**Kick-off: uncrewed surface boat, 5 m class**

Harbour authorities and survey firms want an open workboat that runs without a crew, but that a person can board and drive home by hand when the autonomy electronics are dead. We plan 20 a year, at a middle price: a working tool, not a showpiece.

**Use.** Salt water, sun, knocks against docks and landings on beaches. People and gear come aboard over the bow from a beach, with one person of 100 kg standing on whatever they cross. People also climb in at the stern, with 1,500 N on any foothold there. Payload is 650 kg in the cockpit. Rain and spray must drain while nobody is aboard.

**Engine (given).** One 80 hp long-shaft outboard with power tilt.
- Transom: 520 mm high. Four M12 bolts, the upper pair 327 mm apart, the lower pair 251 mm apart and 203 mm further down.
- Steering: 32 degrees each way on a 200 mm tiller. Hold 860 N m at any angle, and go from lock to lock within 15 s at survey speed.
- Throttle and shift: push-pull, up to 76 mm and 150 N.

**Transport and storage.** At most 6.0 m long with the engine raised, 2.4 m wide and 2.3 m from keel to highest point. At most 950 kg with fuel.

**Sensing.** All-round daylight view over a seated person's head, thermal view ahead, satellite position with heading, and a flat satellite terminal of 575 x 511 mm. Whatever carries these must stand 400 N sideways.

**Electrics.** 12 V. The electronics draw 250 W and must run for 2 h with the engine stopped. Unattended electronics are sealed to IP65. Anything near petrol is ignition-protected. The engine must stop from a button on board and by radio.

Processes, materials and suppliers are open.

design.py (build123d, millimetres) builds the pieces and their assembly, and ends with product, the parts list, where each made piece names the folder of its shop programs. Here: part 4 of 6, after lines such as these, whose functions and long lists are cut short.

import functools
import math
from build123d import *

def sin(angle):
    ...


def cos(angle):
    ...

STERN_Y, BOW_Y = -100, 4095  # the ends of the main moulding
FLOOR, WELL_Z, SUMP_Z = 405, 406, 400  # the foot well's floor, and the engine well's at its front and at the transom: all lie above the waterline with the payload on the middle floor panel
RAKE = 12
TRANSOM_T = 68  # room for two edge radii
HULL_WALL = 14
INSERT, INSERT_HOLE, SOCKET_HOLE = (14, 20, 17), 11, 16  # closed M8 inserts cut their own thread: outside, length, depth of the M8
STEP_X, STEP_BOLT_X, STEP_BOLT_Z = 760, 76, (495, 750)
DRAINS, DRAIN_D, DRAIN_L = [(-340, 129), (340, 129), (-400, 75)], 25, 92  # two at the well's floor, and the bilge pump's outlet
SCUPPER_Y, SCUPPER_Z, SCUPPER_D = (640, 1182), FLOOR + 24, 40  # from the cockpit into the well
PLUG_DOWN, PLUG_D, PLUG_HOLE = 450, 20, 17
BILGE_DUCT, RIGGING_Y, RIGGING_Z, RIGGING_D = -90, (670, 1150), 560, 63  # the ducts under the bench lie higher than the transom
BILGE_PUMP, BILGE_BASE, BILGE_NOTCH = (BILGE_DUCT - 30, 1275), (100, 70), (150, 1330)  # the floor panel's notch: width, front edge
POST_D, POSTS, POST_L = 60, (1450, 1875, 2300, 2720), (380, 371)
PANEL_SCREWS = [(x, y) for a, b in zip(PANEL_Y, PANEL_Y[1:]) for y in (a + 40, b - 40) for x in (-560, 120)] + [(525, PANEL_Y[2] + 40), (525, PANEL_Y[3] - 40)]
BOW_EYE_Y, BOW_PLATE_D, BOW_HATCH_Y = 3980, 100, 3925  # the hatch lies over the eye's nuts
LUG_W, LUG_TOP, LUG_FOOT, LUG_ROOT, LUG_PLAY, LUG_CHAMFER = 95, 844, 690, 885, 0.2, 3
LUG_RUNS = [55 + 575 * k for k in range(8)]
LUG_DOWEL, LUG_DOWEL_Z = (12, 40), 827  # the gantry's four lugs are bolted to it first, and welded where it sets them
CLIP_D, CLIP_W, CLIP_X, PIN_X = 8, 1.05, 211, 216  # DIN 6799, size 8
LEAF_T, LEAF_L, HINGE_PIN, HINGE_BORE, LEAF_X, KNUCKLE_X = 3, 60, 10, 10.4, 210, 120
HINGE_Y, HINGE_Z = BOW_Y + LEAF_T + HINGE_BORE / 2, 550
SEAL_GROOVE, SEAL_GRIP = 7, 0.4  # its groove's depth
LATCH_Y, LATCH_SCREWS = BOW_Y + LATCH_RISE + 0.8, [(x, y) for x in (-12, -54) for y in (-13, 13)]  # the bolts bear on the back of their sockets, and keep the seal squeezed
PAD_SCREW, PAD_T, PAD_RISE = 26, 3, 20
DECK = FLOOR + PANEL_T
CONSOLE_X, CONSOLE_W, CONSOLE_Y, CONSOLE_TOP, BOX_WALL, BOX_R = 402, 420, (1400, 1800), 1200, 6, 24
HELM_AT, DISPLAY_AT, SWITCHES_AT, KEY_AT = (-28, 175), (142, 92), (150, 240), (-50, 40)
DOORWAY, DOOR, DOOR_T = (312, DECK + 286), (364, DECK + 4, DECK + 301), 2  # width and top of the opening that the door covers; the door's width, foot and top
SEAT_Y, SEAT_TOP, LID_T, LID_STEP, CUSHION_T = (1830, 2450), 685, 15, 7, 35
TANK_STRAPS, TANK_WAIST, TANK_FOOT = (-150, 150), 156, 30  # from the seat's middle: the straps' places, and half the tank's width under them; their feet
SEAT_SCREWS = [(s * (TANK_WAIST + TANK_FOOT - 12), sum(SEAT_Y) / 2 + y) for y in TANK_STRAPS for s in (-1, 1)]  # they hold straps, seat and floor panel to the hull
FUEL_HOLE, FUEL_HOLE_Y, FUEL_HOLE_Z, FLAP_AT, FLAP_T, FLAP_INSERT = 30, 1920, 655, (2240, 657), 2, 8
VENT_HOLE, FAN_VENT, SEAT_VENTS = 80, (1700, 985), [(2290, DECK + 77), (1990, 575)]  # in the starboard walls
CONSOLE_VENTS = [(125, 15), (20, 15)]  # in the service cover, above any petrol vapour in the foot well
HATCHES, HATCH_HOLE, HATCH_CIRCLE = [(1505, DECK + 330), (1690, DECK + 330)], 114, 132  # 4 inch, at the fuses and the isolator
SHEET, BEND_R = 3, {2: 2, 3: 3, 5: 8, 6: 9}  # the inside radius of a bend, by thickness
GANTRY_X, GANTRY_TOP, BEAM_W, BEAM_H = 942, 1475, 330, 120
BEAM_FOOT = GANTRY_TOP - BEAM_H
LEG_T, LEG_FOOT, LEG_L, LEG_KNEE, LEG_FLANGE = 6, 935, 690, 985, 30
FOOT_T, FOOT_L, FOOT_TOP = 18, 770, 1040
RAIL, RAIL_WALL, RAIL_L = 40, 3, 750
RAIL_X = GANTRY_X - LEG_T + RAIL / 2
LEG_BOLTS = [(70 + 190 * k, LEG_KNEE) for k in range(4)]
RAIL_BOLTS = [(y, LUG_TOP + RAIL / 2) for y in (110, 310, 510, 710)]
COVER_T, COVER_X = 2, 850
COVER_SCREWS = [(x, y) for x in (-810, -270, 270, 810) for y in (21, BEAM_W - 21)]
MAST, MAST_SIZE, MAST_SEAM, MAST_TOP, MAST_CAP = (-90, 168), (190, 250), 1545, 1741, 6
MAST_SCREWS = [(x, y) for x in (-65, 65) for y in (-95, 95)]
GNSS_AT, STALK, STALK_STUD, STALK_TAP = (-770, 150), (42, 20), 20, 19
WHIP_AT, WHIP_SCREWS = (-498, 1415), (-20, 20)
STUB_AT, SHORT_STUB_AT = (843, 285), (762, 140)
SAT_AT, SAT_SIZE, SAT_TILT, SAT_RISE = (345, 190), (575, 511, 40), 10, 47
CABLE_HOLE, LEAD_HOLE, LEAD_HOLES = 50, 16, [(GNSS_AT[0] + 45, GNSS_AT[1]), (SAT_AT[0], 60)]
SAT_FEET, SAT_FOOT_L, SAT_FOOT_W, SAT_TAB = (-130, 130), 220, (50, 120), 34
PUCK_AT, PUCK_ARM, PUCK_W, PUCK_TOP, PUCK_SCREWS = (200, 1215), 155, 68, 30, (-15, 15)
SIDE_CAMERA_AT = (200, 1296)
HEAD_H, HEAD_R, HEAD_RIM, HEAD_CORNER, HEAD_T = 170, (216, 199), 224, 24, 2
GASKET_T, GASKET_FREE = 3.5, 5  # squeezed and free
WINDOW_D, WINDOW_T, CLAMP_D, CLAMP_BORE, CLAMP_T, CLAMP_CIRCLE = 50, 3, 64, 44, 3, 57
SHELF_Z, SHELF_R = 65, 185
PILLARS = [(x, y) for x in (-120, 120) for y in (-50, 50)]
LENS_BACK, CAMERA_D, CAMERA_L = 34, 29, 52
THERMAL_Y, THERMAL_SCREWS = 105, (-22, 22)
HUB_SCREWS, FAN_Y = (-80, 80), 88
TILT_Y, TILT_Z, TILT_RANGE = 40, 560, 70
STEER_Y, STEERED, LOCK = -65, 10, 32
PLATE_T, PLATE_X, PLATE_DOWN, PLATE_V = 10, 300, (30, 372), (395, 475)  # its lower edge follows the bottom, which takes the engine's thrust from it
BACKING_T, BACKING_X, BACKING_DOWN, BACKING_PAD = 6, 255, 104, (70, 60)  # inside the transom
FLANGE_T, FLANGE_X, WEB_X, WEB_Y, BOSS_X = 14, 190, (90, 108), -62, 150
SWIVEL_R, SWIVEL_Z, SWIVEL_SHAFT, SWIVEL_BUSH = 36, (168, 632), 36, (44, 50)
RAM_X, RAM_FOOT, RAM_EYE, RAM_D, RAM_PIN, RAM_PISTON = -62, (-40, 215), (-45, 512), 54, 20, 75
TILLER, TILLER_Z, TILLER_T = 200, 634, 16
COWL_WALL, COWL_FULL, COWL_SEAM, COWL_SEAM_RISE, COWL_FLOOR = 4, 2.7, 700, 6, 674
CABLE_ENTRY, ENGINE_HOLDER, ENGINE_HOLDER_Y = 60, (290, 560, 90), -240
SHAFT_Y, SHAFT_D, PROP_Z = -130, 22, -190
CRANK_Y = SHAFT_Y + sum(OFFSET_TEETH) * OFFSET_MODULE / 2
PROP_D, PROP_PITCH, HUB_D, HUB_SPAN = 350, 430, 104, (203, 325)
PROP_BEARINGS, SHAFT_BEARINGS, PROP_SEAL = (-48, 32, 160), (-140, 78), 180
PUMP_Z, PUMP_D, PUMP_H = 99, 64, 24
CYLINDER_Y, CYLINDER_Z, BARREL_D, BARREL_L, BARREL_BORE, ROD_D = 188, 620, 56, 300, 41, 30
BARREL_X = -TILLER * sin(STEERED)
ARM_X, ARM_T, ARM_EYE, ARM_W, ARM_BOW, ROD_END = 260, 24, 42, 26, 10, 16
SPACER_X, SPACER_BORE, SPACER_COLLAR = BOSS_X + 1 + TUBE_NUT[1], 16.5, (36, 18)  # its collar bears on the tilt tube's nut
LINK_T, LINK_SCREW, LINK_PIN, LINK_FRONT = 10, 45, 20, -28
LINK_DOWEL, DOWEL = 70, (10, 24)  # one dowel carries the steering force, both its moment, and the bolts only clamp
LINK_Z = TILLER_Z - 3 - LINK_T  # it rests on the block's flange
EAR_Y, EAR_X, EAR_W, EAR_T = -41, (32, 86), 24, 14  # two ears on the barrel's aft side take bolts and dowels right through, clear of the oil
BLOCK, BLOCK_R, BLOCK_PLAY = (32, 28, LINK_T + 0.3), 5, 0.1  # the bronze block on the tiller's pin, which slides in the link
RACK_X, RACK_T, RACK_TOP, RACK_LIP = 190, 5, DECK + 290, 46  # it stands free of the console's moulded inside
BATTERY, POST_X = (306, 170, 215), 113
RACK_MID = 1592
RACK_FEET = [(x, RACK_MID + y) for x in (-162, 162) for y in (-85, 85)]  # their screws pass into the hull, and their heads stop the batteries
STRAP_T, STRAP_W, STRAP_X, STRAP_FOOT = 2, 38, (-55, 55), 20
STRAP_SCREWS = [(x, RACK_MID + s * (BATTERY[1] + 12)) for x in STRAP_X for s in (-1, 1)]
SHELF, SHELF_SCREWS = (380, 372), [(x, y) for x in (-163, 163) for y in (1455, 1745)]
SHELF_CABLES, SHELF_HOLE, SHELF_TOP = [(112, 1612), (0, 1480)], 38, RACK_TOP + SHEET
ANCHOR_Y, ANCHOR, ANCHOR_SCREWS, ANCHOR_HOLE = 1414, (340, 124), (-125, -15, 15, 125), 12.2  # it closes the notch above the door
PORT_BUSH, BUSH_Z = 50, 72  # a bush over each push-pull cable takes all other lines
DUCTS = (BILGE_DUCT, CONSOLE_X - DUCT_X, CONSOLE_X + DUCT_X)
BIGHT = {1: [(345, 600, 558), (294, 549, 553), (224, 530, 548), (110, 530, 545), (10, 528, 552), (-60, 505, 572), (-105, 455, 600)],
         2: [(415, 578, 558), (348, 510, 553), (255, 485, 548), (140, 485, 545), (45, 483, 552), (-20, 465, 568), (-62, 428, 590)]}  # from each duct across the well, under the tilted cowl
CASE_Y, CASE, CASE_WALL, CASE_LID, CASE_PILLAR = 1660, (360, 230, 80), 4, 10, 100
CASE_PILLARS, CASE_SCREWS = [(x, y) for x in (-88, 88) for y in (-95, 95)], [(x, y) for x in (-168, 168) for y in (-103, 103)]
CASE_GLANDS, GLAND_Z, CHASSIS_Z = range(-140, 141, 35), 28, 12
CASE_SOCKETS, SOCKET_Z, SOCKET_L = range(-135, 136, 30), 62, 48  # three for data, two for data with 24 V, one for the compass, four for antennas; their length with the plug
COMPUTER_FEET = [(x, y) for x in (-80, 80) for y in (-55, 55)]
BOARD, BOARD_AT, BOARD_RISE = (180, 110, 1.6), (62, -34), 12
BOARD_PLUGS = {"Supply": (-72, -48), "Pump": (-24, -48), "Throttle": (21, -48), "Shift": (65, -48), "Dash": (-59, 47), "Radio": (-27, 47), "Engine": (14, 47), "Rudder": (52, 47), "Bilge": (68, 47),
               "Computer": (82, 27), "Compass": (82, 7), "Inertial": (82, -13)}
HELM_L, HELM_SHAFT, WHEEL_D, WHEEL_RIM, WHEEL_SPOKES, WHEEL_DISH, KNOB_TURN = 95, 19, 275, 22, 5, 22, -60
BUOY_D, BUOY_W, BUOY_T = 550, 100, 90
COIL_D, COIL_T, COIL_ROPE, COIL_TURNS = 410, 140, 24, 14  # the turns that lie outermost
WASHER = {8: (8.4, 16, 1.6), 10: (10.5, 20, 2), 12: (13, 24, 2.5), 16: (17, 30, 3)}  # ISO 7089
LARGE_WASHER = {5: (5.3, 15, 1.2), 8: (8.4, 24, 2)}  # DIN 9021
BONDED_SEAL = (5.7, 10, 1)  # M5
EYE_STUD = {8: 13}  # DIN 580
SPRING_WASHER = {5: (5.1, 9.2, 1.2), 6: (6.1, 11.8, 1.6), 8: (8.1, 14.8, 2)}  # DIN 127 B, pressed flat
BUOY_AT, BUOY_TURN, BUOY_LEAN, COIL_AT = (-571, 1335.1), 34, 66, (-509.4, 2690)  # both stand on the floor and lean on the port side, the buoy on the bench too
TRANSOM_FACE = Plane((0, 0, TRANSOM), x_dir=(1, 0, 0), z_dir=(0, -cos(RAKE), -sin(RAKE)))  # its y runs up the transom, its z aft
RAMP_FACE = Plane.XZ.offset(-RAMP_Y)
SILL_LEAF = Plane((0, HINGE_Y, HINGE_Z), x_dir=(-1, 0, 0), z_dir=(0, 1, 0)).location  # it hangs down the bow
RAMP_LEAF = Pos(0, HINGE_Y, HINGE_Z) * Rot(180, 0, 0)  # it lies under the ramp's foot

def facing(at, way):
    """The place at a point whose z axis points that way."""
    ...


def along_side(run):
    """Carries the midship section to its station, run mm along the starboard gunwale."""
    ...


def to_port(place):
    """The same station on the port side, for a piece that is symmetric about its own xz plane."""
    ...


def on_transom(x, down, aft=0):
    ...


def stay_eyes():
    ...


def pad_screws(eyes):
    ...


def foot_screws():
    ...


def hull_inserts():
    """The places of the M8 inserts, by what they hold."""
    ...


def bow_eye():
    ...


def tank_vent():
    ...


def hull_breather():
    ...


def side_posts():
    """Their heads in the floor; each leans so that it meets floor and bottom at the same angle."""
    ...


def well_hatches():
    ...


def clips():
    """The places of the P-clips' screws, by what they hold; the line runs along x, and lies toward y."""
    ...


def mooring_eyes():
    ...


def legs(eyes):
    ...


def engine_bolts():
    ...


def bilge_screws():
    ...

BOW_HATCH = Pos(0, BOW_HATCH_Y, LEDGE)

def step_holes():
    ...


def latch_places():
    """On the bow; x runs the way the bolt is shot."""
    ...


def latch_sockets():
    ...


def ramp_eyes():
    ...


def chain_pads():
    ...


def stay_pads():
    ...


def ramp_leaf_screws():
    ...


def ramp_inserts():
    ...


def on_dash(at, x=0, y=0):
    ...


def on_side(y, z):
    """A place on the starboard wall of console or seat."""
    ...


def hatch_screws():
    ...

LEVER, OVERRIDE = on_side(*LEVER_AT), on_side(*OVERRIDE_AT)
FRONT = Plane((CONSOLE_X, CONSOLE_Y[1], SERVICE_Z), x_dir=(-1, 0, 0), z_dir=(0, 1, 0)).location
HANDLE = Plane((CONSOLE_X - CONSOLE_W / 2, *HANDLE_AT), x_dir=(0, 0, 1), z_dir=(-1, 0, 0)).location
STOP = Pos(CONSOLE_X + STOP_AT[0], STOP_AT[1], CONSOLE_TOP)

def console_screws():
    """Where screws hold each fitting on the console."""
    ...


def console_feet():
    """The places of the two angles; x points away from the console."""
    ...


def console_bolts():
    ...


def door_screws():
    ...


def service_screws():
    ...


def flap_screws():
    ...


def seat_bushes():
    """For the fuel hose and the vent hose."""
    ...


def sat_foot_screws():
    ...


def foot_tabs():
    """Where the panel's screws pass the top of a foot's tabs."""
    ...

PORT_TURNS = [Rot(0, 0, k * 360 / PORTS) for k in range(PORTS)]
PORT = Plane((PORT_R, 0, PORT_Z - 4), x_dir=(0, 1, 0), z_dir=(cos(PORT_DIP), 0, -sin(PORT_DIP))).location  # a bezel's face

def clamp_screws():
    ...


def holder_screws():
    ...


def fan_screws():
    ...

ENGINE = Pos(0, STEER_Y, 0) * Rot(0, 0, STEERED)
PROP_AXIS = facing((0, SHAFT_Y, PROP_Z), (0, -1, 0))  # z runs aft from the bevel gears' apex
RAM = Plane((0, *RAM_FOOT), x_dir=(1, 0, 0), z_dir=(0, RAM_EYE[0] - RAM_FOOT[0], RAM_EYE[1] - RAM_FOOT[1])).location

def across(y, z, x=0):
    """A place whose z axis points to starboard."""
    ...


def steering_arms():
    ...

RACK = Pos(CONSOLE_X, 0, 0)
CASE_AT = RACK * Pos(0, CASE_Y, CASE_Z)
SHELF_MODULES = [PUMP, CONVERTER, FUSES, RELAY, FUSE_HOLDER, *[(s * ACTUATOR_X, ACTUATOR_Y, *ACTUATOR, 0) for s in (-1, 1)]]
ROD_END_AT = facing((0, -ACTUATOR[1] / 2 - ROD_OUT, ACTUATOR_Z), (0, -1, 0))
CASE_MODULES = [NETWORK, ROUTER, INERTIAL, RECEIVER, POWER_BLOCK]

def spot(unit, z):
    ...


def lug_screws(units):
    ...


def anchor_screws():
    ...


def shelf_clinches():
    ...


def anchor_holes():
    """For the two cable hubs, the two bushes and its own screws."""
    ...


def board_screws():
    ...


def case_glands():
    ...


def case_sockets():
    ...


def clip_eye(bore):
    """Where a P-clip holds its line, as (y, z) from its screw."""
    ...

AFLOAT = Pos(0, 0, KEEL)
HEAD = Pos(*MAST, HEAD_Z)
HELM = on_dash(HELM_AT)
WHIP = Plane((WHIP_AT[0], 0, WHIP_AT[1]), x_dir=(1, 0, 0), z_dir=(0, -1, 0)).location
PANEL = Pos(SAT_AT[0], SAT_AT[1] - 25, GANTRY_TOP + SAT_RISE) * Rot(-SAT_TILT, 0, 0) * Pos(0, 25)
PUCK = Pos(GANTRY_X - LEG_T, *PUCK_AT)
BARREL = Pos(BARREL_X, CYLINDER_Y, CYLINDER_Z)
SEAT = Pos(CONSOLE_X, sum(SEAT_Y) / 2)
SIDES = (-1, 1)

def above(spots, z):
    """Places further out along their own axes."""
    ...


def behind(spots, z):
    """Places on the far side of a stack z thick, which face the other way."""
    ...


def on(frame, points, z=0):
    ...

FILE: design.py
def hull_places():
    inserts, here = hull_inserts(), [Location()]
    lugs = [place for run in LUG_RUNS for place in (to_port(along_side(run)), along_side(run))]
    steps = [Pos(s * STEP_X, STERN_Y) for s in SIDES]
    sleeves = [step * hole for step in steps for hole, *_ in step_holes()]
    bolts, under_head, washer = engine_bolts(), PLATE_T + FLANGE_T, WASHER[12][2]
    eye_washers = behind(legs(mooring_eyes()), TRANSOM_T + BACKING_T) + behind(legs([bow_eye()]), HULL_WALL + BACKING_T)
    bolt_washers = behind(bolts[:2], TRANSOM_T + BACKING_T) + behind(bolts[2:], HULL_WALL + BACKING_T)
    small, large = clips()["fuel"] + clips()["leads"], clips()["hoses"] + clips()["vent"] + clips()["bundle"]
    return {
        "Hull": here, "Port rub rail": here, "Starboard rub rail": here, "Floor post": [Pos(0, y, FLOOR) for y in POSTS[:-1]], "Bow floor post": [Pos(0, POSTS[-1], FLOOR)],
        "Side post": side_posts()[:-2], "Bow side post": side_posts()[-2:],
        "Hull insert": [place for group in inserts.values() for place in group], "Tank vent": [tank_vent()], "Hull breather": [hull_breather()],
        "Mooring eye": above(mooring_eyes(), PLATE_T), "Bow eye": [bow_eye()], "Bow eye plate": behind([bow_eye()], HULL_WALL), "Eye washer": eye_washers, "Eye nut": above(eye_washers, washer),
        "Bow hatch ring": [BOW_HATCH], "Bow hatch lid": [BOW_HATCH], "Bow hatch screw": on(BOW_HATCH, hatch_screws(), 3),
        "Well hatch ring": well_hatches(), "Well hatch lid": well_hatches(), "Well hatch screw": [screw for hatch in well_hatches() for screw in on(hatch, hatch_screws(), 3)],
        "Small clip": small, "Large clip": large, "Clip screw": above(small + large, 2),
        "Bilge pump": [Pos(*BILGE_PUMP, FLOOR)], "Bilge pump screw": on(Location(), bilge_screws(), FLOOR + 3),
        "Scupper tube": [facing((0, SCUPPER_Y[1], SCUPPER_Z), (0, 1, 0))], "Scupper valve": [Plane.XZ.offset(-SCUPPER_Y[0]).location * Pos(0, SCUPPER_Z)],
        "Drain tube": [on_transom(*at) for at in DRAINS], "Drain plug": [on_transom(0, PLUG_DOWN)],
        "Rigging tube": [facing((x, sum(RIGGING_Y) / 2, RIGGING_Z), (0, 1, 0)) for x in DUCTS],
        "Ramp seal": above([RAMP_FACE.location], -SEAL_GROOVE), "Latch socket": latch_sockets(),
        "Gantry lug": lugs[:4], "Lifeline lug": lugs[4:], "Lug dowel": [Pos(s * RAIL_X, y, LUG_DOWEL_Z) for y in LUG_RUNS[:2] for s in SIDES],
        "Stern step": steps, "Step sleeve": sleeves, "Step washer": sleeves, "Step bolt": above(sleeves, LARGE_WASHER[8][2]),
        "Hull eye": inserts["eye"], "Ramp buffer": inserts["buffer"], "Stay eye": stay_eyes(), "Stay eye screw": above(pad_screws(stay_eyes()), PAD_T),
        "Transom plate": [TRANSOM_FACE.location], "Transom sleeve": bolts[:2] + legs(mooring_eyes()), "Heel sleeve": bolts[2:],
        "Backing plate": behind([TRANSOM_FACE.location], TRANSOM_T), "Backing pad": behind(bolts[2:], HULL_WALL),
        "Engine bolt washer": above(bolts, under_head) + bolt_washers,
        "Engine bolt": above(bolts[:2], under_head + washer), "Heel bolt": above(bolts[2:], under_head + washer), "Engine bolt nut": above(bolt_washers, washer),
        "Sill leaf": [SILL_LEAF], "Sill screw": above(inserts["leaf"], LEAF_T),
        "Hinge pin": [across(HINGE_Y, HINGE_Z)], "Hinge clip": [across(HINGE_Y, HINGE_Z, s * CLIP_X - 0.5) for s in SIDES],
        "Bow ramp": here, "Ramp leaf": [RAMP_LEAF], "Ramp leaf screw": above(ramp_leaf_screws(), LEAF_T),
        "Ramp pad eye": chain_pads() + stay_pads(), "Ramp pad screw": above(pad_screws(chain_pads() + stay_pads()), PAD_T),
        "Ramp insert": ramp_inserts(), "Ramp eye": [eye * Rot(0, 0, 90) for eye in ramp_eyes()],
        "Latch": latch_places(), "Latch bolt": latch_places(), "Latch screw": [screw for latch in latch_places() for screw in on(latch, LATCH_SCREWS, 2)],
        **{name: [Pos(0, 0, FLOOR)] for name in ("Aft floor panel", "Middle floor panel", "Bow floor panel")}, "Floor screw": on(Location(), PANEL_SCREWS, DECK),
        "Seat box": here, "Seat screw": on(RACK, SEAT_SCREWS, DECK + BOX_WALL + STRAP_T), "Seat bush": seat_bushes(),
        "Fuel tank": [SEAT * Pos(0, 0, DECK + BOX_WALL)], "Tank strap": on(SEAT, [(0, y) for y in TANK_STRAPS], DECK + BOX_WALL),
        "Seat louvre": [on_side(*at) for at in SEAT_VENTS], "Flap insert": behind(flap_screws(), BOX_WALL), "Flap screw": above(flap_screws(), FLAP_T),
        "Seat lid": [SEAT * Pos(0, 0, SEAT_TOP)], "Cushion": [SEAT * Pos(0, 0, SEAT_TOP + LID_T - LID_STEP)],
        "Lifebuoy": [Pos(*BUOY_AT, DECK + BUOY_T / 2 + (BUOY_D - BUOY_T) / 2 * sin(BUOY_LEAN)) * Rot(0, 0, BUOY_TURN) * Rot(0, BUOY_LEAN, 0)],
        "Rope coil": [Pos(*COIL_AT, DECK + COIL_D / 2) * Rot(90, 0, 0)]}


def console_places():
    screws, chassis, lid, anchor = console_screws(), CASE_AT * Pos(0, 0, CHASSIS_Z), CASE_AT * Pos(0, 0, CASE[2]), RACK * Pos(0, ANCHOR_Y, SHELF_TOP)
    shelf_screws, unit_screws = on(RACK, SHELF_SCREWS, SHELF_TOP), on(RACK, lug_screws(SHELF_MODULES) + anchor_screws(), SHELF_TOP + 3)
    case_screws, pillars = on(chassis, lug_screws(CASE_MODULES), SHEET + 3), on(RACK, shelf_clinches()[5], SHELF_TOP)
    actuators, hatches = [RACK * spot(unit, SHELF_TOP) for unit in SHELF_MODULES[5:]], [on_side(*at) for at in HATCHES]
    in_anchor, sockets, under_lid = [anchor * hole for hole, *_ in anchor_holes()], [CASE_AT * at for at in case_sockets()], behind(on(lid, COMPUTER_FEET, CASE_LID), 3)
    inside, washer = behind([place for group in screws.values() for place in group], BOX_WALL), LARGE_WASHER[5][2]
    wall_bolts, feet = behind(console_bolts(), BOX_WALL), on(Location(), foot_screws(), DECK + SHEET)
    return {
        "Battery rack": [RACK], "Rack foot screw": on(RACK, RACK_FEET, DECK + RACK_T), "Rack nut": behind(shelf_screws, SHEET + RACK_T),
        "Battery": on(RACK, [(0, RACK_MID + s * BATTERY[1] / 2) for s in SIDES], DECK + RACK_T), "Battery strap": on(RACK, [(x, RACK_MID) for x in STRAP_X]), "Strap screw": on(RACK, STRAP_SCREWS, DECK + STRAP_T),
        "Rack shelf": [RACK * Pos(0, 0, RACK_TOP)], "Shelf screw": shelf_screws, "Shelf nut": behind(unit_screws, 3 + SHEET), "Case pillar nut": behind(pillars, SHEET),
        **{name: [RACK * spot(unit, SHELF_TOP)] for name, unit in zip(("Steering pump", "Converter", "Fuse block", "Charge relay", "Fuse holder"), SHELF_MODULES)},
        "Actuator": actuators, "Actuator rod": actuators, "Cable anchor": [anchor], "Shelf unit screw": unit_screws, "Cable bush": in_anchor[2:4],
        "Shelf bush": on(RACK, SHELF_CABLES, SHELF_TOP), "Cable hub": in_anchor[:2], "Cable hub nut": behind(in_anchor[:2], SHEET), "Core end": [actuator * ROD_END_AT for actuator in actuators],
        "Case pillar": pillars, "Electronics case": [CASE_AT], "Case gland": [CASE_AT * gland for gland in case_glands()], "Data socket": [*sockets[:3], sockets[5]], "Hybrid socket": sockets[3:5], "Antenna socket": sockets[6:],
        "Chassis plate": [chassis], "Chassis screw": on(chassis, CASE_PILLARS, SHEET), "Chassis nut": behind(case_screws, 3 + SHEET), "Case unit screw": case_screws,
        **{name: [chassis * spot(unit, SHEET)] for name, unit in zip(("Network switch", "Router", "Inertial unit", "Stop receiver", "Power block"), CASE_MODULES)},
        "Board standoff": on(chassis, board_screws()), "Controller board": on(chassis, [BOARD_AT], BOARD_RISE), "Board screw": on(chassis, board_screws(), BOARD_RISE + BOARD[2]),
        "Case lid": [lid], "Lid screw": on(lid, CASE_SCREWS, CASE_LID), "Vision computer": above([lid], CASE_LID), "Computer seal": under_lid, "Computer screw": above(under_lid, BONDED_SEAL[2]),
        "Console": [Location()], "Console foot": console_feet(), "Console bolt washer": wall_bolts, "Console bolt": above(wall_bolts, LARGE_WASHER[8][2]), "Console bolt nut": above(console_bolts(), SHEET),
        "Console foot washer": feet, "Console foot screw": above(feet, WASHER[8][2]),
        "Console door": [Plane.XZ.offset(-CONSOLE_Y[0]).location * Pos(CONSOLE_X, 0)], "Door insert": behind(door_screws(), BOX_WALL), "Door screw": above(door_screws(), DOOR_T),
        "Service cover": [FRONT], "Service insert": behind(service_screws(), BOX_WALL), "Service screw": above(service_screws(), BOX_WALL),
        "Helm pump": [HELM], "Helm shaft": [HELM], "Steering wheel": above([HELM], HELM_L + 6), "Wheel washer": above([HELM], HELM_L + 32), "Wheel nut": above([HELM], HELM_L + 32 + WASHER[12][2]), "Wheel cap": above([HELM], HELM_L + 32),
        "Display": [on_dash(DISPLAY_AT) * Rot(0, 0, 90)], "Switch panel": [on_dash(SWITCHES_AT) * Rot(0, 0, 90)], "Key switch": [on_dash(KEY_AT)], "Override panel": [OVERRIDE],
        "Control box": [LEVER], "Control lever": [LEVER], "Grab handle": [HANDLE], "Console screw": above(screws["helm"], 6) + above(screws["dash"] + screws["side"], 3),
        "Console washer": inside, "Console nut": above(inside, washer), "Hatch ring": hatches, "Hatch lid": hatches,
        "Console louvre": on(FRONT, CONSOLE_VENTS, BOX_WALL), "Vent fan": [on_side(*FAN_VENT)],
        "Stop button": [STOP], "Stop button nut": behind([STOP], BOX_WALL)}


def engine_places():
    here, shaft, prop = [Location()], ENGINE * Pos(0, SHAFT_Y), ENGINE * PROP_AXIS
    ends = lambda x: [facing((s * x, y, z), (s, 0, 0)) for y, z in ((TILT_Y, TILT_Z), (CYLINDER_Y, CYLINDER_Z)) for s in SIDES]
    tiller, link = ENGINE * Pos(0, TILLER, TILLER_Z), Pos(BARREL_X, CYLINDER_Y, LINK_Z)
    block = Pos(tiller.position.X, tiller.position.Y, LINK_Z)
    link_bolts = on(link, [(s * LINK_SCREW, EAR_Y) for s in SIDES])
    return {
        "Port clamp bracket": here, "Starboard clamp bracket": here, "Tilt bush": behind(ends(WEB_X[0])[:2], 0), "Tilt tube": [across(TILT_Y, TILT_Z)],
        "Swivel bracket": here, "Swivel bush": [Pos(0, STEER_Y, SWIVEL_Z[1]), facing((0, STEER_Y, SWIVEL_Z[0]), (0, 0, -1))], "Trim ram": [RAM], "Trim ram rod": [RAM], "Trim ram pin": [across(*RAM_EYE)],
        **{name: [ENGINE] for name in ("Steering shaft", "Driveshaft housing", "Lower cowl", "Top cowl", "Air duct cover", "Powerhead", "Gearcase")},
        "Crankshaft": [ENGINE * Pos(0, CRANK_Y)], "Driveshaft": [shaft], "Impeller": above([shaft], PUMP_Z + 0.2), "Driveshaft bearing": [shaft * Pos(0, 0, z) for z in SHAFT_BEARINGS],
        "Propeller shaft": [prop], "Astern gear": [prop], "Propeller shaft bearing": [prop * Pos(0, 0, z) for z in PROP_BEARINGS], "Shaft seal": above([prop], PROP_SEAL),
        "Propeller": [prop], "Propeller washer": above([prop], HUB_SPAN[1]), "Propeller nut": above([prop], HUB_SPAN[1] + WASHER[16][2]),
        "Support rod": [across(TILT_Y, TILT_Z)], "Arm spacer": ends(SPACER_X)[:2], "Steering arm": steering_arms(),
        "Arm washer": ends(ARM_X + ARM_T), "Arm nut": ends(ARM_X + ARM_T + WASHER[16][2]),
        "Steering cylinder": [BARREL], "Steering cylinder rod": [across(CYLINDER_Y, CYLINDER_Z)], "Tiller link": [link], "Link dowel": on(link, [(s * LINK_DOWEL, EAR_Y) for s in SIDES]),
        "Link screw": behind(link_bolts, 0), "Link washer": above(link_bolts, LINK_T + EAR_T), "Link nut": above(link_bolts, LINK_T + EAR_T + WASHER[8][2]),
        "Slide block": [block], "Thrust washer": above([block], BLOCK[2]), "Tiller pin": [tiller], "Tiller nut": above([tiller], TILLER_T)}


def gantry_places():
    here, top = [Location()], Pos(0, 0, GANTRY_TOP)
    outward = lambda x, points: [facing((s * x, y, z), (s, 0, 0)) for s in SIDES for y, z in points]
    rail_bolts, leg_bolts, washer = outward(RAIL_X + RAIL / 2, RAIL_BOLTS), outward(GANTRY_X, LEG_BOLTS), WASHER[8][2]
    inner = behind(rail_bolts, RAIL + FOOT_T) + behind(leg_bolts, LEG_T + FOOT_T)
    lug_bolts = [Pos(s * RAIL_X, y, LUG_TOP + RAIL) for s in SIDES for y in LUG_RUNS[:2]]
    cover_screws, whip_screws = behind(on(Location(), COVER_SCREWS, BEAM_FOOT), COVER_T), on(WHIP, [(0, y) for y in WHIP_SCREWS], 6)
    feet = on(top, [(SAT_AT[0] + x, SAT_AT[1] - 25) for x in SAT_FEET])
    puck, stubs = PUCK * Pos(-PUCK_ARM, 0, PUCK_TOP), on(top, (STUB_AT, SHORT_STUB_AT))
    puck_screws = [facing((GANTRY_X, PUCK_AT[0] + y, PUCK_AT[1]), (1, 0, 0)) for y in PUCK_SCREWS]
    under_stalk, camera_screws = behind(on(top, [GNSS_AT]), SHEET), [facing((-GANTRY_X, SIDE_CAMERA_AT[0] + y, SIDE_CAMERA_AT[1]), (-1, 0, 0)) for y in PUCK_SCREWS]
    halves = lambda z: [Pos(*MAST, z) * Rot(0, 0, turn) for turn in (0, 180)]
    return {
        "Port rail": [Pos(-RAIL_X, 0, LUG_TOP + RAIL / 2)], "Starboard rail": [Pos(RAIL_X, 0, LUG_TOP + RAIL / 2)], "Rail sleeve": lug_bolts + rail_bolts,
        "Lug washer": lug_bolts, "Lug bolt": above(lug_bolts, washer),
        "Foot plate": [across(0, 0, x) for x in (LEG_T - GANTRY_X, GANTRY_X - LEG_T - FOOT_T)],
        "Foot washer": rail_bolts + leg_bolts, "Plywood washer": inner, "Rail bolt": above(rail_bolts, washer), "Leg bolt": above(leg_bolts, washer), "Foot nut": above(inner, LARGE_WASHER[8][2]),
        "Gantry beam": here, "Port leg": [Pos(-GANTRY_X, 0)], "Starboard leg": [Pos(GANTRY_X, 0)],
        "Pedestal base": halves(GANTRY_TOP), "Pedestal sleeve": halves(MAST_SEAM), "Pedestal cap": [Pos(*MAST, MAST_TOP)],
        "Beam nut": behind(cover_screws, COVER_T + SHEET) + behind(whip_screws, 6 + SHEET), "Beam cover": [Pos(0, 0, BEAM_FOOT - COVER_T)], "Cover screw": cover_screws,
        "Whip antenna": [WHIP], "Whip screw": whip_screws, "Mast bush": behind(on(top, [MAST]), SHEET), "Lead bush": on(top, LEAD_HOLES),
        "Antenna stalk": on(top, [GNSS_AT]), "Stalk washer": under_stalk, "Stalk bolt": above(under_stalk, WASHER[10][2]), "GNSS antenna": on(top, [GNSS_AT], STALK[1]),
        "Stub antenna": stubs[:1], "Short antenna": stubs[1:], "Puck antenna": [puck], "Antenna nut": behind(stubs, SHEET) + behind([puck], LEG_T),
        "Puck bracket": [PUCK], "Bracket screw": puck_screws, "Bracket nut": behind(puck_screws, 2 * LEG_T),
        "Side camera": [across(*SIDE_CAMERA_AT, LEG_T - GANTRY_X)], "Side camera washer": camera_screws, "Side camera screw": above(camera_screws, SPRING_WASHER[5][2]),
        "Satellite panel": [PANEL], "Panel foot": feet, "Panel screw": behind([foot * tab for foot in feet for tab in foot_tabs()], SHEET),
        "Panel foot nut": on(top, sat_foot_screws(), SHEET), "Panel foot screw": behind(on(top, sat_foot_screws()), SHEET)}


def head_places():
    turns, shelf = [HEAD * turn for turn in PORT_TURNS], SHELF_Z + SHEET
    ports, under_roof = [turn * PORT for turn in turns], behind(on(HEAD, [(x, THERMAL_Y) for x in THERMAL_SCREWS], HEAD_H), HEAD_T)
    holders, hub, fan = [(p.X, p.Y) for p in holder_screws()], [(x, 0) for x in HUB_SCREWS], fan_screws()
    return {
        "Head floor": above([HEAD], -SHEET), "Head floor nut": behind(on(HEAD, PILLARS), SHEET), "Head floor washer": on(HEAD, MAST_SCREWS), "Head floor screw": on(HEAD, MAST_SCREWS, SPRING_WASHER[6][2]),
        "Head gland": [HEAD], "Head gland nut": behind([HEAD], SHEET), "Head vent": behind(on(HEAD, [(0, -165)]), SHEET), "Vent nut": on(HEAD, [(0, -165)]),
        "Short pillar": on(HEAD, PILLARS), "Camera shelf": above([HEAD], SHELF_Z), "Tall pillar": on(HEAD, PILLARS, shelf),
        "Camera shelf nut": behind(on(HEAD, holders + hub + fan, shelf), SHEET), "Camera holder": turns, "Camera": above(ports, -LENS_BACK),
        "Holder screw": on(HEAD, holders, shelf + 4) + on(HEAD, hub, shelf + 3), "Camera hub": above([HEAD], shelf), "Fan": on(HEAD, [(0, FAN_Y)], shelf), "Fan screw": on(HEAD, fan, shelf + 15),
        "Head gasket": above([HEAD], (GASKET_T - GASKET_FREE) / 2), "Head shell": [HEAD], "Shell seal": on(HEAD, PILLARS, HEAD_H), "Shell screw": on(HEAD, PILLARS, HEAD_H + BONDED_SEAL[2]),
        "Port bezel": turns, "Window seal": above(ports, -WINDOW_T - 0.95), "Window": above(ports, -WINDOW_T), "Clamp ring": ports,
        "Clamp screw": [screw for port in ports for screw in on(port, clamp_screws(), CLAMP_T)],
        "Thermal camera seal": on(HEAD, [(0, THERMAL_Y)], HEAD_H + 0.95), "Thermal camera": on(HEAD, [(0, THERMAL_Y)], HEAD_H), "Thermal camera washer": under_roof, "Thermal camera screw": above(under_roof, SPRING_WASHER[5][2])}


@functools.cache
def places():
    """Where each copy of each piece stands, counted from the keel."""
    return {**hull_places(), **console_places(), **engine_places(), **gantry_places(), **head_places()}


def placed(name, shape):
    return [AFLOAT * place * shape for place in places()[name]]


def copies(*names):
    return [f"{name}-{k + 1}" for name in names for k in range(len(places()[name]))]


def point(*at, frame=Location()):
    return [round(v, 2) for v in (AFLOAT * frame * Pos(*at)).position]


def way(place, local=(0, 0, 1)):
    return [round(v, 6) + 0.0 for v in (place * Pos(local)).position - place.position]


def fit(*names, travel=40, local=(0, 0, 1), only=slice(None)):
    """Steps that bring in each copy along its own axis; those that come the same way share a step."""
    steps = []
    for name in names:
        ways = {}
        for copy, place in list(zip(copies(name), places()[name]))[only]:
            ways.setdefault(tuple(way(place, local)), []).append(copy)
        steps += [{"put": group, "from": list(along), "travel": travel} for along, group in ways.items()]
    return steps


def put(names, along=(0, 0, 1), travel=60):
    """One step for all copies of the names, or for one copy or group."""
    chosen = [copy for name in names.split(", ") for copy in (copies(name) if name in places() else [name])]
    return [{"put": chosen, "from": list(along), "travel": travel}]


def led(names, *moves):
    """One step whose way out is several straight moves."""
    return [{"put": put(names)[0]["put"], "path": [list(move) for move in moves]}]


def built(name, steps, along=(0, 0, 1), travel=100):
    """A group that is put together on the bench and then brought in."""
    return [{"group": name, "steps": [{"put": steps[0]["put"]}, *steps[1:]]}, *put("@" + name, along, travel)]


def joined(how, name, host, only=slice(None)):
    """Joins of each copy to one host copy, or to the copies of a host piece in equal shares."""
    mine, hosts = copies(name)[only], copies(host) if host in places() else [host]
    return [[copy, hosts[k * len(hosts) // len(mine)], how] for k, copy in enumerate(mine)]


def cable(d, finish, *stops):
    """Stops are points on the hull, or (body, frame, point)."""
    bodies, points = zip(*[(s[0], point(*s[2], frame=s[1])) if isinstance(s[0], str) else ("hull", point(*s)) for s in stops])
    steps = [(Vector(b) - Vector(a)).normalized() for a, b in zip(points, points[1:])]
    runs = [math.dist(a, b) for a, b in zip(points, points[1:])]
    ways = [steps[0], *((u / p + v / q).normalized() for u, v, p, q in zip(steps, steps[1:], runs, runs[1:])), steps[-1]]
    return {"d": d, "finish": finish, "through": [[body, at, [round(v, 3) for v in along]] for body, at, along in zip(bodies, points, ways)]}


def thread(male, d, pitch, start, end, at=Location()):
    return {"male": male, "d": d, "pitch": pitch, "from": list((at * Pos(0, 0, start)).position), "to": list((at * Pos(0, 0, end)).position)}


def made(folder, material, finish, **more):
    return {"folder": folder, "material": material, "finish": finish, **more}


def bought(name, material, finish, grams, *threads, **more):
    return {"bought": name, "material": material, "finish": finish, "grams": grams, **({"threads": list(threads)} if threads else {}), **more}


def standard(name):
    return {"bought": name, "material": "stainless steel 316", "finish": "stainless steel"}


GREY, LIGHT_GREY, BLACK, WHITE = "#6c7073 plastic", "#bfc5c4 plastic", "#1b1c1e plastic", "#e9ecec plastic"
BLUE_GREY, GLOSS, SHEATH, RED = "#93a4a8 paint", "#0b0b0d paint", "black rubber", "#8c1a16 plastic"
SHEET_ALLOY, CAST, STAINLESS, STEEL, BRASS = "aluminium 5052-H32", "aluminium A380", "stainless steel 316", "alloy steel 42CrMo4", "brass C360"
OUTBOARD = "outboard motor 58.8 kW with 2.59 to 1 gearbox and 12 V power tilt"
CYLINDER = "balanced hydraulic steering cylinder 130 cm3, 30 mm rod, with stroke sensor"
LINEAR = "linear actuator 12 V 24 W, 200 N, 76 mm stroke, self-locking, with potentiometer, end switches and hand knob, ignition-protected"
HELM_UNIT, CONTROL = "hydraulic helm pump 28 cm3 with lock valve", "side-mount control lever with friction brake and angle sensor, IP65, ignition-protected"
LATCH, ENCLOSURE, MUSHROOM = "barrel bolt 68 mm with a raised 10 mm bolt", "die-cast enclosure 360 x 230 x 90, IP67, with lid seal", "emergency stop button 22 mm, twist release, 1 NC and 1 NO, with encapsulated contacts, IP65, ignition-protected"
HATCH = "screw-in inspection hatch 4 inch with O-ring, for a 114 mm hole"
PUSH_PULL = "low-friction push-pull cable 33C, 76 mm stroke, 100 mm least bend radius, with bulkhead hub"
FLANGED_INSERT = bought("flanged knurled insert M5, 8 x 6", STAINLESS, "stainless steel", 2, thread(False, 5, 0.8, 1, -BOX_WALL))
THUMB_SCREW = bought("knurled thumb screw M5 x 10, DIN 653, with a nylon locking patch", STAINLESS, "black paint", 11, thread(True, 5, 0.8, -10, 0))
SCREWED_INSERT = bought("closed self-tapping insert M8, 14 x 20, for plastics", STAINLESS, "stainless steel", 15, thread(False, 8, 1.25, 0, -INSERT[2]), thread(True, INSERT[0], -2, -INSERT[1], 0))
RUB_RAIL = bought("solid D fender profile 80 x 40, sold by the metre, bent warm as it is welded on", "HDPE", GREY, 9700)
PAD_EYE = bought("pad eye 78 x 26 for two M8 screws, 600 kg", STAINLESS, "stainless steel", 62)
EYE = bought("eye bolt DIN580 M8, 140 kg, stainless A2", "stainless steel 304", "stainless steel", 47, thread(True, 8, 1.25, -EYE_STUD[8], 0))
UP, DOWN, AFT, AHEAD, TO_PORT, TO_STARBOARD = (0, 0, 1), (0, 0, -1), (0, -1, 0), (0, 1, 0), (-1, 0, 0), (1, 0, 0)
OUTBOARD_PARTS = ("Port clamp bracket, Starboard clamp bracket, Tilt bush, Tilt tube, Swivel bracket, Swivel bush, Trim ram, Trim ram rod, Trim ram pin, Steering shaft, Driveshaft housing, Lower cowl, Top cowl, "
                  "Air duct cover, Powerhead, Gearcase, Crankshaft, Driveshaft, Impeller, Driveshaft bearing, Propeller shaft, Astern gear, Propeller shaft bearing, Shaft seal")
FROM_THE_WELL = (0, 180 * cos(RAKE), 180 * sin(RAKE)), (0, 0, 700)

def hull_order():
    ramp = [*put("Bow ramp"), *fit("Ramp insert", "Latch socket", "Ramp eye", "Ramp pad eye", "Ramp pad screw", "Ramp seal"), *put("Ramp leaf", DOWN), *fit("Ramp leaf screw")]

    def through_hatch(name, only=slice(None)):
        """Off the eye's legs, under the bow hatch, and up through it."""
        inward = Vector(way(bow_eye(), DOWN)) * 80
        return led(", ".join(copies(name)[only]), inward, (0, BOW_HATCH_Y - (places()["Bow eye plate"][0].position + inward).Y, 0), (0, 0, 700))

    return [{"put": ["Hull-1"]}, *fit("Hull insert", "Drain plug", "Hull eye", "Ramp buffer", "Heel sleeve"), *fit("Drain tube", "Transom sleeve", "Tank vent", travel=210),
            *fit("Floor post", "Bow floor post", "Side post", "Bow side post", travel=400), *fit("Hull breather"),
            *fit("Rigging tube", travel=490), *fit("Scupper tube", travel=550), *fit("Scupper valve", "Transom plate"), *led("Backing plate", *FROM_THE_WELL), *fit("Mooring eye", "Bow eye", travel=130),
            *through_hatch("Bow eye plate"), *[step for name in ("Eye washer", "Eye nut") for step in (*led(", ".join(copies(name)[:4]), *FROM_THE_WELL), *through_hatch(name, slice(4, 6)))],
            *fit("Bow hatch ring", "Bow hatch screw", "Bow hatch lid", "Well hatch ring", "Well hatch screw"),
            *put("Port rub rail", TO_PORT, 500), *put("Starboard rub rail", TO_STARBOARD, 500), *fit("Lifeline lug", local=(0.8, 0, 0.6)), *put("Stern step", AFT), *fit("Step sleeve", "Step washer", "Step bolt", travel=160),
            *fit("Sill leaf", "Sill screw", "Stay eye", "Stay eye screw"), *built("ramp", ramp, AHEAD, 200), *put("Hinge pin", TO_STARBOARD, 440), *fit("Hinge clip", local=(1, 0, 0), travel=14),
            *put("Latch-1, Latch bolt-1", TO_PORT, 150), *put("Latch-2, Latch bolt-2", TO_STARBOARD, 150), *fit("Latch screw"),
            *put("Aft floor panel, Middle floor panel, Bow floor panel", UP, 700), *fit("Floor screw", "Bilge pump", "Bilge pump screw", "Small clip", "Large clip", "Clip screw")]


def console_order():
    shelf = [*put("Rack shelf"), *fit("Shelf nut", "Case pillar nut", "Shelf bush", "Steering pump", "Converter", "Fuse block", "Charge relay", "Fuse holder", "Cable anchor"),
             *fit("Cable bush", travel=15), *[step for k in (1, 2) for step in put(f"Cable hub-{k}, Core end-{k}", AFT, 240)], *fit("Cable hub nut", travel=240),
             *[step for k in (1, 2) for step in led(f"Actuator-{k}, Actuator rod-{k}", (0, 15, 0), (0, 0, 120))], *fit("Shelf unit screw", "Case pillar")]
    chassis = [*put("Chassis plate"), *fit("Chassis nut"), *put("Board standoff", DOWN), *fit("Network switch", "Router", "Inertial unit", "Stop receiver", "Power block", "Case unit screw", "Controller board", "Board screw")]
    helm = tuple(way(HELM))
    console = [*put("Console"), *fit("Console foot", local=(1, 0, 0)), *fit("Console bolt washer", "Console bolt", "Console bolt nut", "Door insert", "Service insert", travel=30), *fit("Vent fan", "Hatch ring"),
               *put("Helm pump, Helm shaft", helm), *fit("Display", "Switch panel", "Key switch", "Override panel", "Grab handle"), *put("Control box, Control lever", TO_STARBOARD),
               *fit("Console screw", "Console washer", "Console nut", travel=22), *fit("Steering wheel", "Wheel washer", "Wheel nut", "Wheel cap", "Stop button", "Stop button nut", travel=55)]
    return [*built("rack", [*put("Battery rack"), *fit("Rack nut", travel=10)]), *fit("Rack foot screw"), *led("Battery-1", (0, 0, 10), (0, -180, 0), (0, 0, 700)), *led("Battery-2", (0, 0, 10), (0, 200, 0), (0, 0, 700)),
            *put("Battery strap", UP, 300), *fit("Strap screw"), *built("shelf", shelf), *fit("Shelf screw"), *put("Electronics case"), *built("chassis", chassis), *fit("Chassis screw", "Case gland", "Data socket", "Hybrid socket", "Antenna socket"),
            *built("lid", [*put("Case lid"), *fit("Vision computer", "Computer seal", "Computer screw")]), *fit("Lid screw"),
            *built("console", console, UP, 600), *[step for name in ("Console foot washer", "Console foot screw") for side, aside in ((slice(3), (-150, 0, 0)), (slice(3, 6), (25, 330, 0)))
                                                  for step in led(", ".join(copies(name)[side]), (0, 0, 120), aside, (0, 0, 900))],
            *led("Console door", (0, -60, 0), (-450, 0, 0), (0, 0, 700)), *led("Door screw", (0, -30, 0), (-450, 0, 0), (0, 0, 700)),
            *led("Hatch lid", (90, 0, 0), (0, 0, 900)), *built("seat", [*put("Seat box"), *fit("Seat louvre", "Flap insert", travel=15)]),
            *put("Fuel tank", UP, 320), *put("Tank strap", UP, 320), *fit("Seat screw", travel=300), *fit("Seat bush"), *put("Seat lid"), *put("Cushion", UP, 100), *fit("Flap screw", travel=15),
            *built("service cover", [*put("Service cover"), *fit("Console louvre")], AHEAD), *fit("Service screw")]


def engine_order():
    cylinder = [*put("Steering cylinder, Steering cylinder rod"), *put("Link dowel", DOWN), *put("Tiller link", DOWN), *fit("Link screw", "Link washer", "Link nut", travel=45)]
    engine = [*put(OUTBOARD_PARTS), *fit("Propeller", travel=160), *fit("Propeller washer", "Propeller nut"), *put("Support rod", TO_STARBOARD, 500), *fit("Arm spacer", travel=160),
              *built("cylinder", cylinder, AHEAD, 150), *put("Steering arm-1", TO_PORT, 70), *put("Steering arm-2", TO_STARBOARD, 70), *fit("Arm washer", "Arm nut"),
              *put("Thrust washer", AFT, 60), *put("Slide block", DOWN, 20), *put("Tiller pin", DOWN, 55), *fit("Tiller nut", travel=18)]
    hatch, out_of_the_well = well_hatches()[0].position, ((0, 250, 0), (0, 0, 900))

    def through_hatch(name, only):
        """Off the bolt's end, forward to under the well's hatch, up through it and out of the well."""
        place, off = places()[name][only][0], Vector(FROM_THE_WELL[0]).normalized() * 30
        return led(", ".join(copies(name)[only]), off, (0, hatch.Y - (place.position + off).Y, 0), (0, 0, 200), *out_of_the_well)

    return [*built("engine", engine, AFT, 800), *fit("Engine bolt washer", only=slice(4)), *fit("Engine bolt", "Heel bolt", travel=125),
            *fit("Engine bolt washer", only=slice(4, 6)), *fit("Engine bolt nut", only=slice(2)),
            *through_hatch("Backing pad", slice(2)), *through_hatch("Engine bolt washer", slice(6, 8)), *through_hatch("Engine bolt nut", slice(2, 4)), *led("Well hatch lid", Vector(way(well_hatches()[0])) * 60, *out_of_the_well)]


def gantry_order():
    panel = [*put("Panel foot"), *fit("Panel foot nut", travel=10), *fit("Satellite panel"), *fit("Panel screw", travel=15)]
    shelf = [*put("Camera shelf"), *fit("Camera shelf nut", "Camera hub", "Fan", "Fan screw", "Camera holder", "Holder screw"), *fit("Camera", travel=60)]
    shell = [*put("Head shell"), *fit("Port bezel", local=(1, 0, 0)), *fit("Window seal", "Window", "Clamp ring", "Clamp screw", "Thermal camera seal", "Thermal camera", "Thermal camera washer", "Thermal camera screw")]
    floor = [*put("Head floor"), *fit("Head floor nut", "Head gland", "Head gland nut", "Head vent", "Vent nut")]
    gantry = [*put("Gantry beam"), *fit("Beam nut", travel=10), *put("Port leg", TO_PORT), *put("Starboard leg", TO_STARBOARD),
              *[step for copy in copies("Pedestal base", "Pedestal sleeve", "Pedestal cap") for step in put(copy, UP, 220)], *fit("Mast bush", "Lead bush"),
              *fit("Antenna stalk", "Stalk washer", "Stalk bolt", "GNSS antenna", "Whip antenna", "Whip screw", "Stub antenna", "Short antenna"), *fit("Antenna nut", only=slice(2), travel=20),
              *built("panel", panel), *fit("Panel foot screw"), *built("head floor", floor), *fit("Head floor washer", "Head floor screw", "Short pillar"), *built("camera shelf", shelf), *fit("Tall pillar", "Head gasket"),
              *built("head shell", shell, UP, 200), *fit("Shell seal", "Shell screw", "Side camera", "Side camera washer", "Side camera screw"), *put("Beam cover", DOWN, 10), *fit("Cover screw", travel=15),
              *built("puck", [*put("Puck bracket"), *fit("Puck antenna"), *fit("Antenna nut", only=slice(2, 3))], TO_PORT), *fit("Bracket screw", "Bracket nut")]
    gantry += put("Foot plate", DOWN)
    for k, (name, outboard) in enumerate((("Port rail", TO_PORT), ("Starboard rail", TO_STARBOARD))):
        pair, lugs = slice(2 * k, 2 * k + 2), slice(k, 4, 2)
        gantry += built(name.lower(), [*put(name), *fit("Rail sleeve", only=pair, travel=60), *fit("Rail sleeve", only=slice(4 + 4 * k, 8 + 4 * k), travel=60), *fit("Gantry lug", only=lugs, local=DOWN),
                                       *fit("Lug dowel", only=lugs, local=AFT, travel=60), *fit("Lug washer", "Lug bolt", only=pair, travel=70)], outboard)
    gantry += [*fit("Foot washer", travel=10), *fit("Rail bolt", "Leg bolt", travel=80), *fit("Plywood washer", "Foot nut", travel=20)]
    return built("gantry", gantry, UP, 300)


def joins():
    posts = ("Floor post", "Bow floor post", "Side post", "Bow side post")
    pressed = [("Latch socket", "Bow ramp"), ("Ramp seal", "Bow ramp"), *[(name, "Hull") for name in ("Transom sleeve", "Heel sleeve", *posts)], ("Service insert", "Console"),
               ("Step sleeve", "Stern step"), ("Link dowel", "Steering cylinder"), ("Wheel cap", "Steering wheel"), ("Seat bush", "Seat box"), ("Flap insert", "Seat box"),
               ("Door insert", "Console"), ("Cable bush", "Cable anchor"), ("Shelf bush", "Rack shelf"), ("Mast bush", "Gantry beam"), ("Lead bush", "Gantry beam"),
               ("Rack nut", "Battery rack"), ("Shelf nut", "Rack shelf"), ("Case pillar nut", "Rack shelf"), ("Chassis nut", "Chassis plate"), ("Board standoff", "Chassis plate"),
               ("Beam nut", "Gantry beam"), ("Panel foot nut", "Panel foot"), ("Head floor nut", "Head floor"), ("Camera shelf nut", "Camera shelf")]
    welded = [*[(name, "Hull") for name in ("Rigging tube", "Scupper tube", "Drain tube", "Tank vent", "Gantry lug", "Lifeline lug", "Port rub rail", "Starboard rub rail", *posts)], ("Scupper valve", "Scupper tube"),
              ("Port leg", "Gantry beam"), ("Starboard leg", "Gantry beam"),
              ("Pedestal base", "Gantry beam"), ("Pedestal base-1", "Pedestal base-2"), ("Pedestal sleeve", "Pedestal base"), ("Pedestal sleeve-1", "Pedestal sleeve-2"), ("Pedestal sleeve", "Pedestal cap")]
    glued = [("Cushion", "Seat lid"), ("Port bezel", "Head shell"), ("Camera", "Camera holder")]
    resting = [("Seat lid", "Seat box"), ("Battery", "Battery rack"), ("Lifebuoy", "Hull"), ("Lifebuoy", "Aft floor panel"), ("Rope coil", "Bow floor panel"), ("Rope coil", "Hull")]
    snapped = [("Hinge clip", "Hinge pin"), ("Seat louvre", "Seat box"), ("Console louvre", "Service cover"), ("Vent fan", "Console")]
    kinds = {"press": pressed, "weld": welded, "glue": glued, "rests": resting, "snap": snapped}
    return [join for how, pairs in kinds.items() for name, host in pairs for join in (joined(how, name, host) if name in places() else [[name, host, how]])]


def beside(route, dx, dz=0):
    """A shared route, moved over for one of its cables; dx and dz hold where it starts, and turn with it."""
    points, side, lane = [Vector(at) for at in route], Vector(1, 0, 0), []
    for before, at, after in zip([points[0], *points], points, [*points[1:], points[-1]]):
        along = (after - before).normalized()
        side = (side - along * side.dot(along)).normalized()
        lane.append(tuple(at + side * dx + along.cross(side) * dz))
    return lane


def bent(radius, *corners):
    """Points at even steps along straights that meet in arcs."""
    line = FilletPolyline(*corners, radius=radius)
    count = math.ceil(2 * line.length / radius)
    return [tuple(line @ (k / count)) for k in range(count + 1)]


def within(frame, *points, body="hull"):
    return [(body, frame, at) for at in points]


def over_shelf(*points):
    """x counts from the console's middle, and z from the top of the shelf."""
    return within(RACK * Pos(0, 0, SHELF_TOP), *points)


def gland(k):
    """The way from inside the electronics case out through a gland; each holds one cable."""
    return within(CASE_AT, *[(CASE_GLANDS[k], -CASE[1] / 2 + y, GLAND_Z) for y in (6, -26)])


def plug(k):
    """The way out of the plug on one of the case's sockets."""
    return within(CASE_AT, *[(CASE_SOCKETS[k], -CASE[1] / 2 - SOCKET_L - y, SOCKET_Z) for y in (0, 4)])


def duct(k):
    """The way aft through a rigging tube."""
    return [(DUCTS[k], y, RIGGING_Z) for y in (RIGGING_Y[1], RIGGING_Y[1] - 30, sum(RIGGING_Y) / 2, RIGGING_Y[0] + 30, RIGGING_Y[0])]


def descent(k):
    """The way through one of the anchor's bushes and down to the duct behind it."""
    x, z = DUCTS[k], SHELF_TOP + BUSH_Z
    return bent(70, (x, ANCHOR_Y + 6, z), (x, ANCHOR_Y - 35, z), (x, RIGGING_Y[1] + 40, RIGGING_Z), duct(k)[0])[:-1]


def held(name, bore, dy=0, dz=0):
    """The way through a run of clips."""
    y, z = clip_eye(bore)
    return [stop for clip in clips()[name] for stop in within(clip, *[(x, y + dy, z + dz) for x in (-12, 12)])]


def terminal(side, pole):
    """The aft battery starts the engine; plus lies to starboard."""
    return CONSOLE_X + pole * POST_X, RACK_MID + side * BATTERY[1] / 2, DECK + RACK_T + BATTERY[2] + 18


def under_shelf(x, y):
    return CONSOLE_X + x, y, RACK_TOP - 36


def through_shelf(k, dx, dy):
    x, y = SHELF_CABLES[k]
    return over_shelf((x + dx, y + dy, -SHEET))


def on_unit(unit, dx, dy, dz=0):
    return over_shelf((unit[0] + dx, unit[1] + dy, unit[4] + dz))


def socket(unit, count, k, frame):
    """The way up out of one of a unit's sockets."""
    x = (unit[2] - 10) * (k - (count - 1) / 2) / count
    return within(frame * spot(unit, 0), *[(x, 0, unit[4] + z) for z in (-10, 0)])


def on_shelf(unit, count, k):
    return socket(unit, count, k, RACK * Pos(0, 0, SHELF_TOP))


def in_case(unit, count, k):
    return socket(unit, count, k, CASE_AT * Pos(0, 0, CHASSIS_Z + SHEET))


def on_board(name):
    """The top of a plug on the controller board."""
    x, y = BOARD_PLUGS[name]
    return within(CASE_AT, (BOARD_AT[0] + x, BOARD_AT[1] + y, CHASSIS_Z + BOARD_RISE + 16))


def behind_wall(place, deep=16):
    """The way into a fitting's spigot from inside the console."""
    return within(place, (0, 0, -deep - 25), (0, 0, -deep))


def cowl_entry(k):
    """The way through the cowl's front, up to the engine holder's rounded corner."""
    (wide, long, r), x = ENGINE_HOLDER, CABLE_ENTRY + 11 * (k - 3)
    end = ENGINE_HOLDER_Y + long / 2 - r + math.sqrt(r ** 2 - max(0, x + r - wide / 2) ** 2)
    return within(ENGINE, *[(x, y, COWL_FLOOR + 19) for y in (180, 120, end)], body="engine")


def to_engine(k, port, dx, dz):
    """Through a duct, and in a loose bight across the well to the cowl's opening; k is the line's place there."""
    return [*beside(duct(port) + BIGHT[port], dx, dz), *cowl_entry(k)]
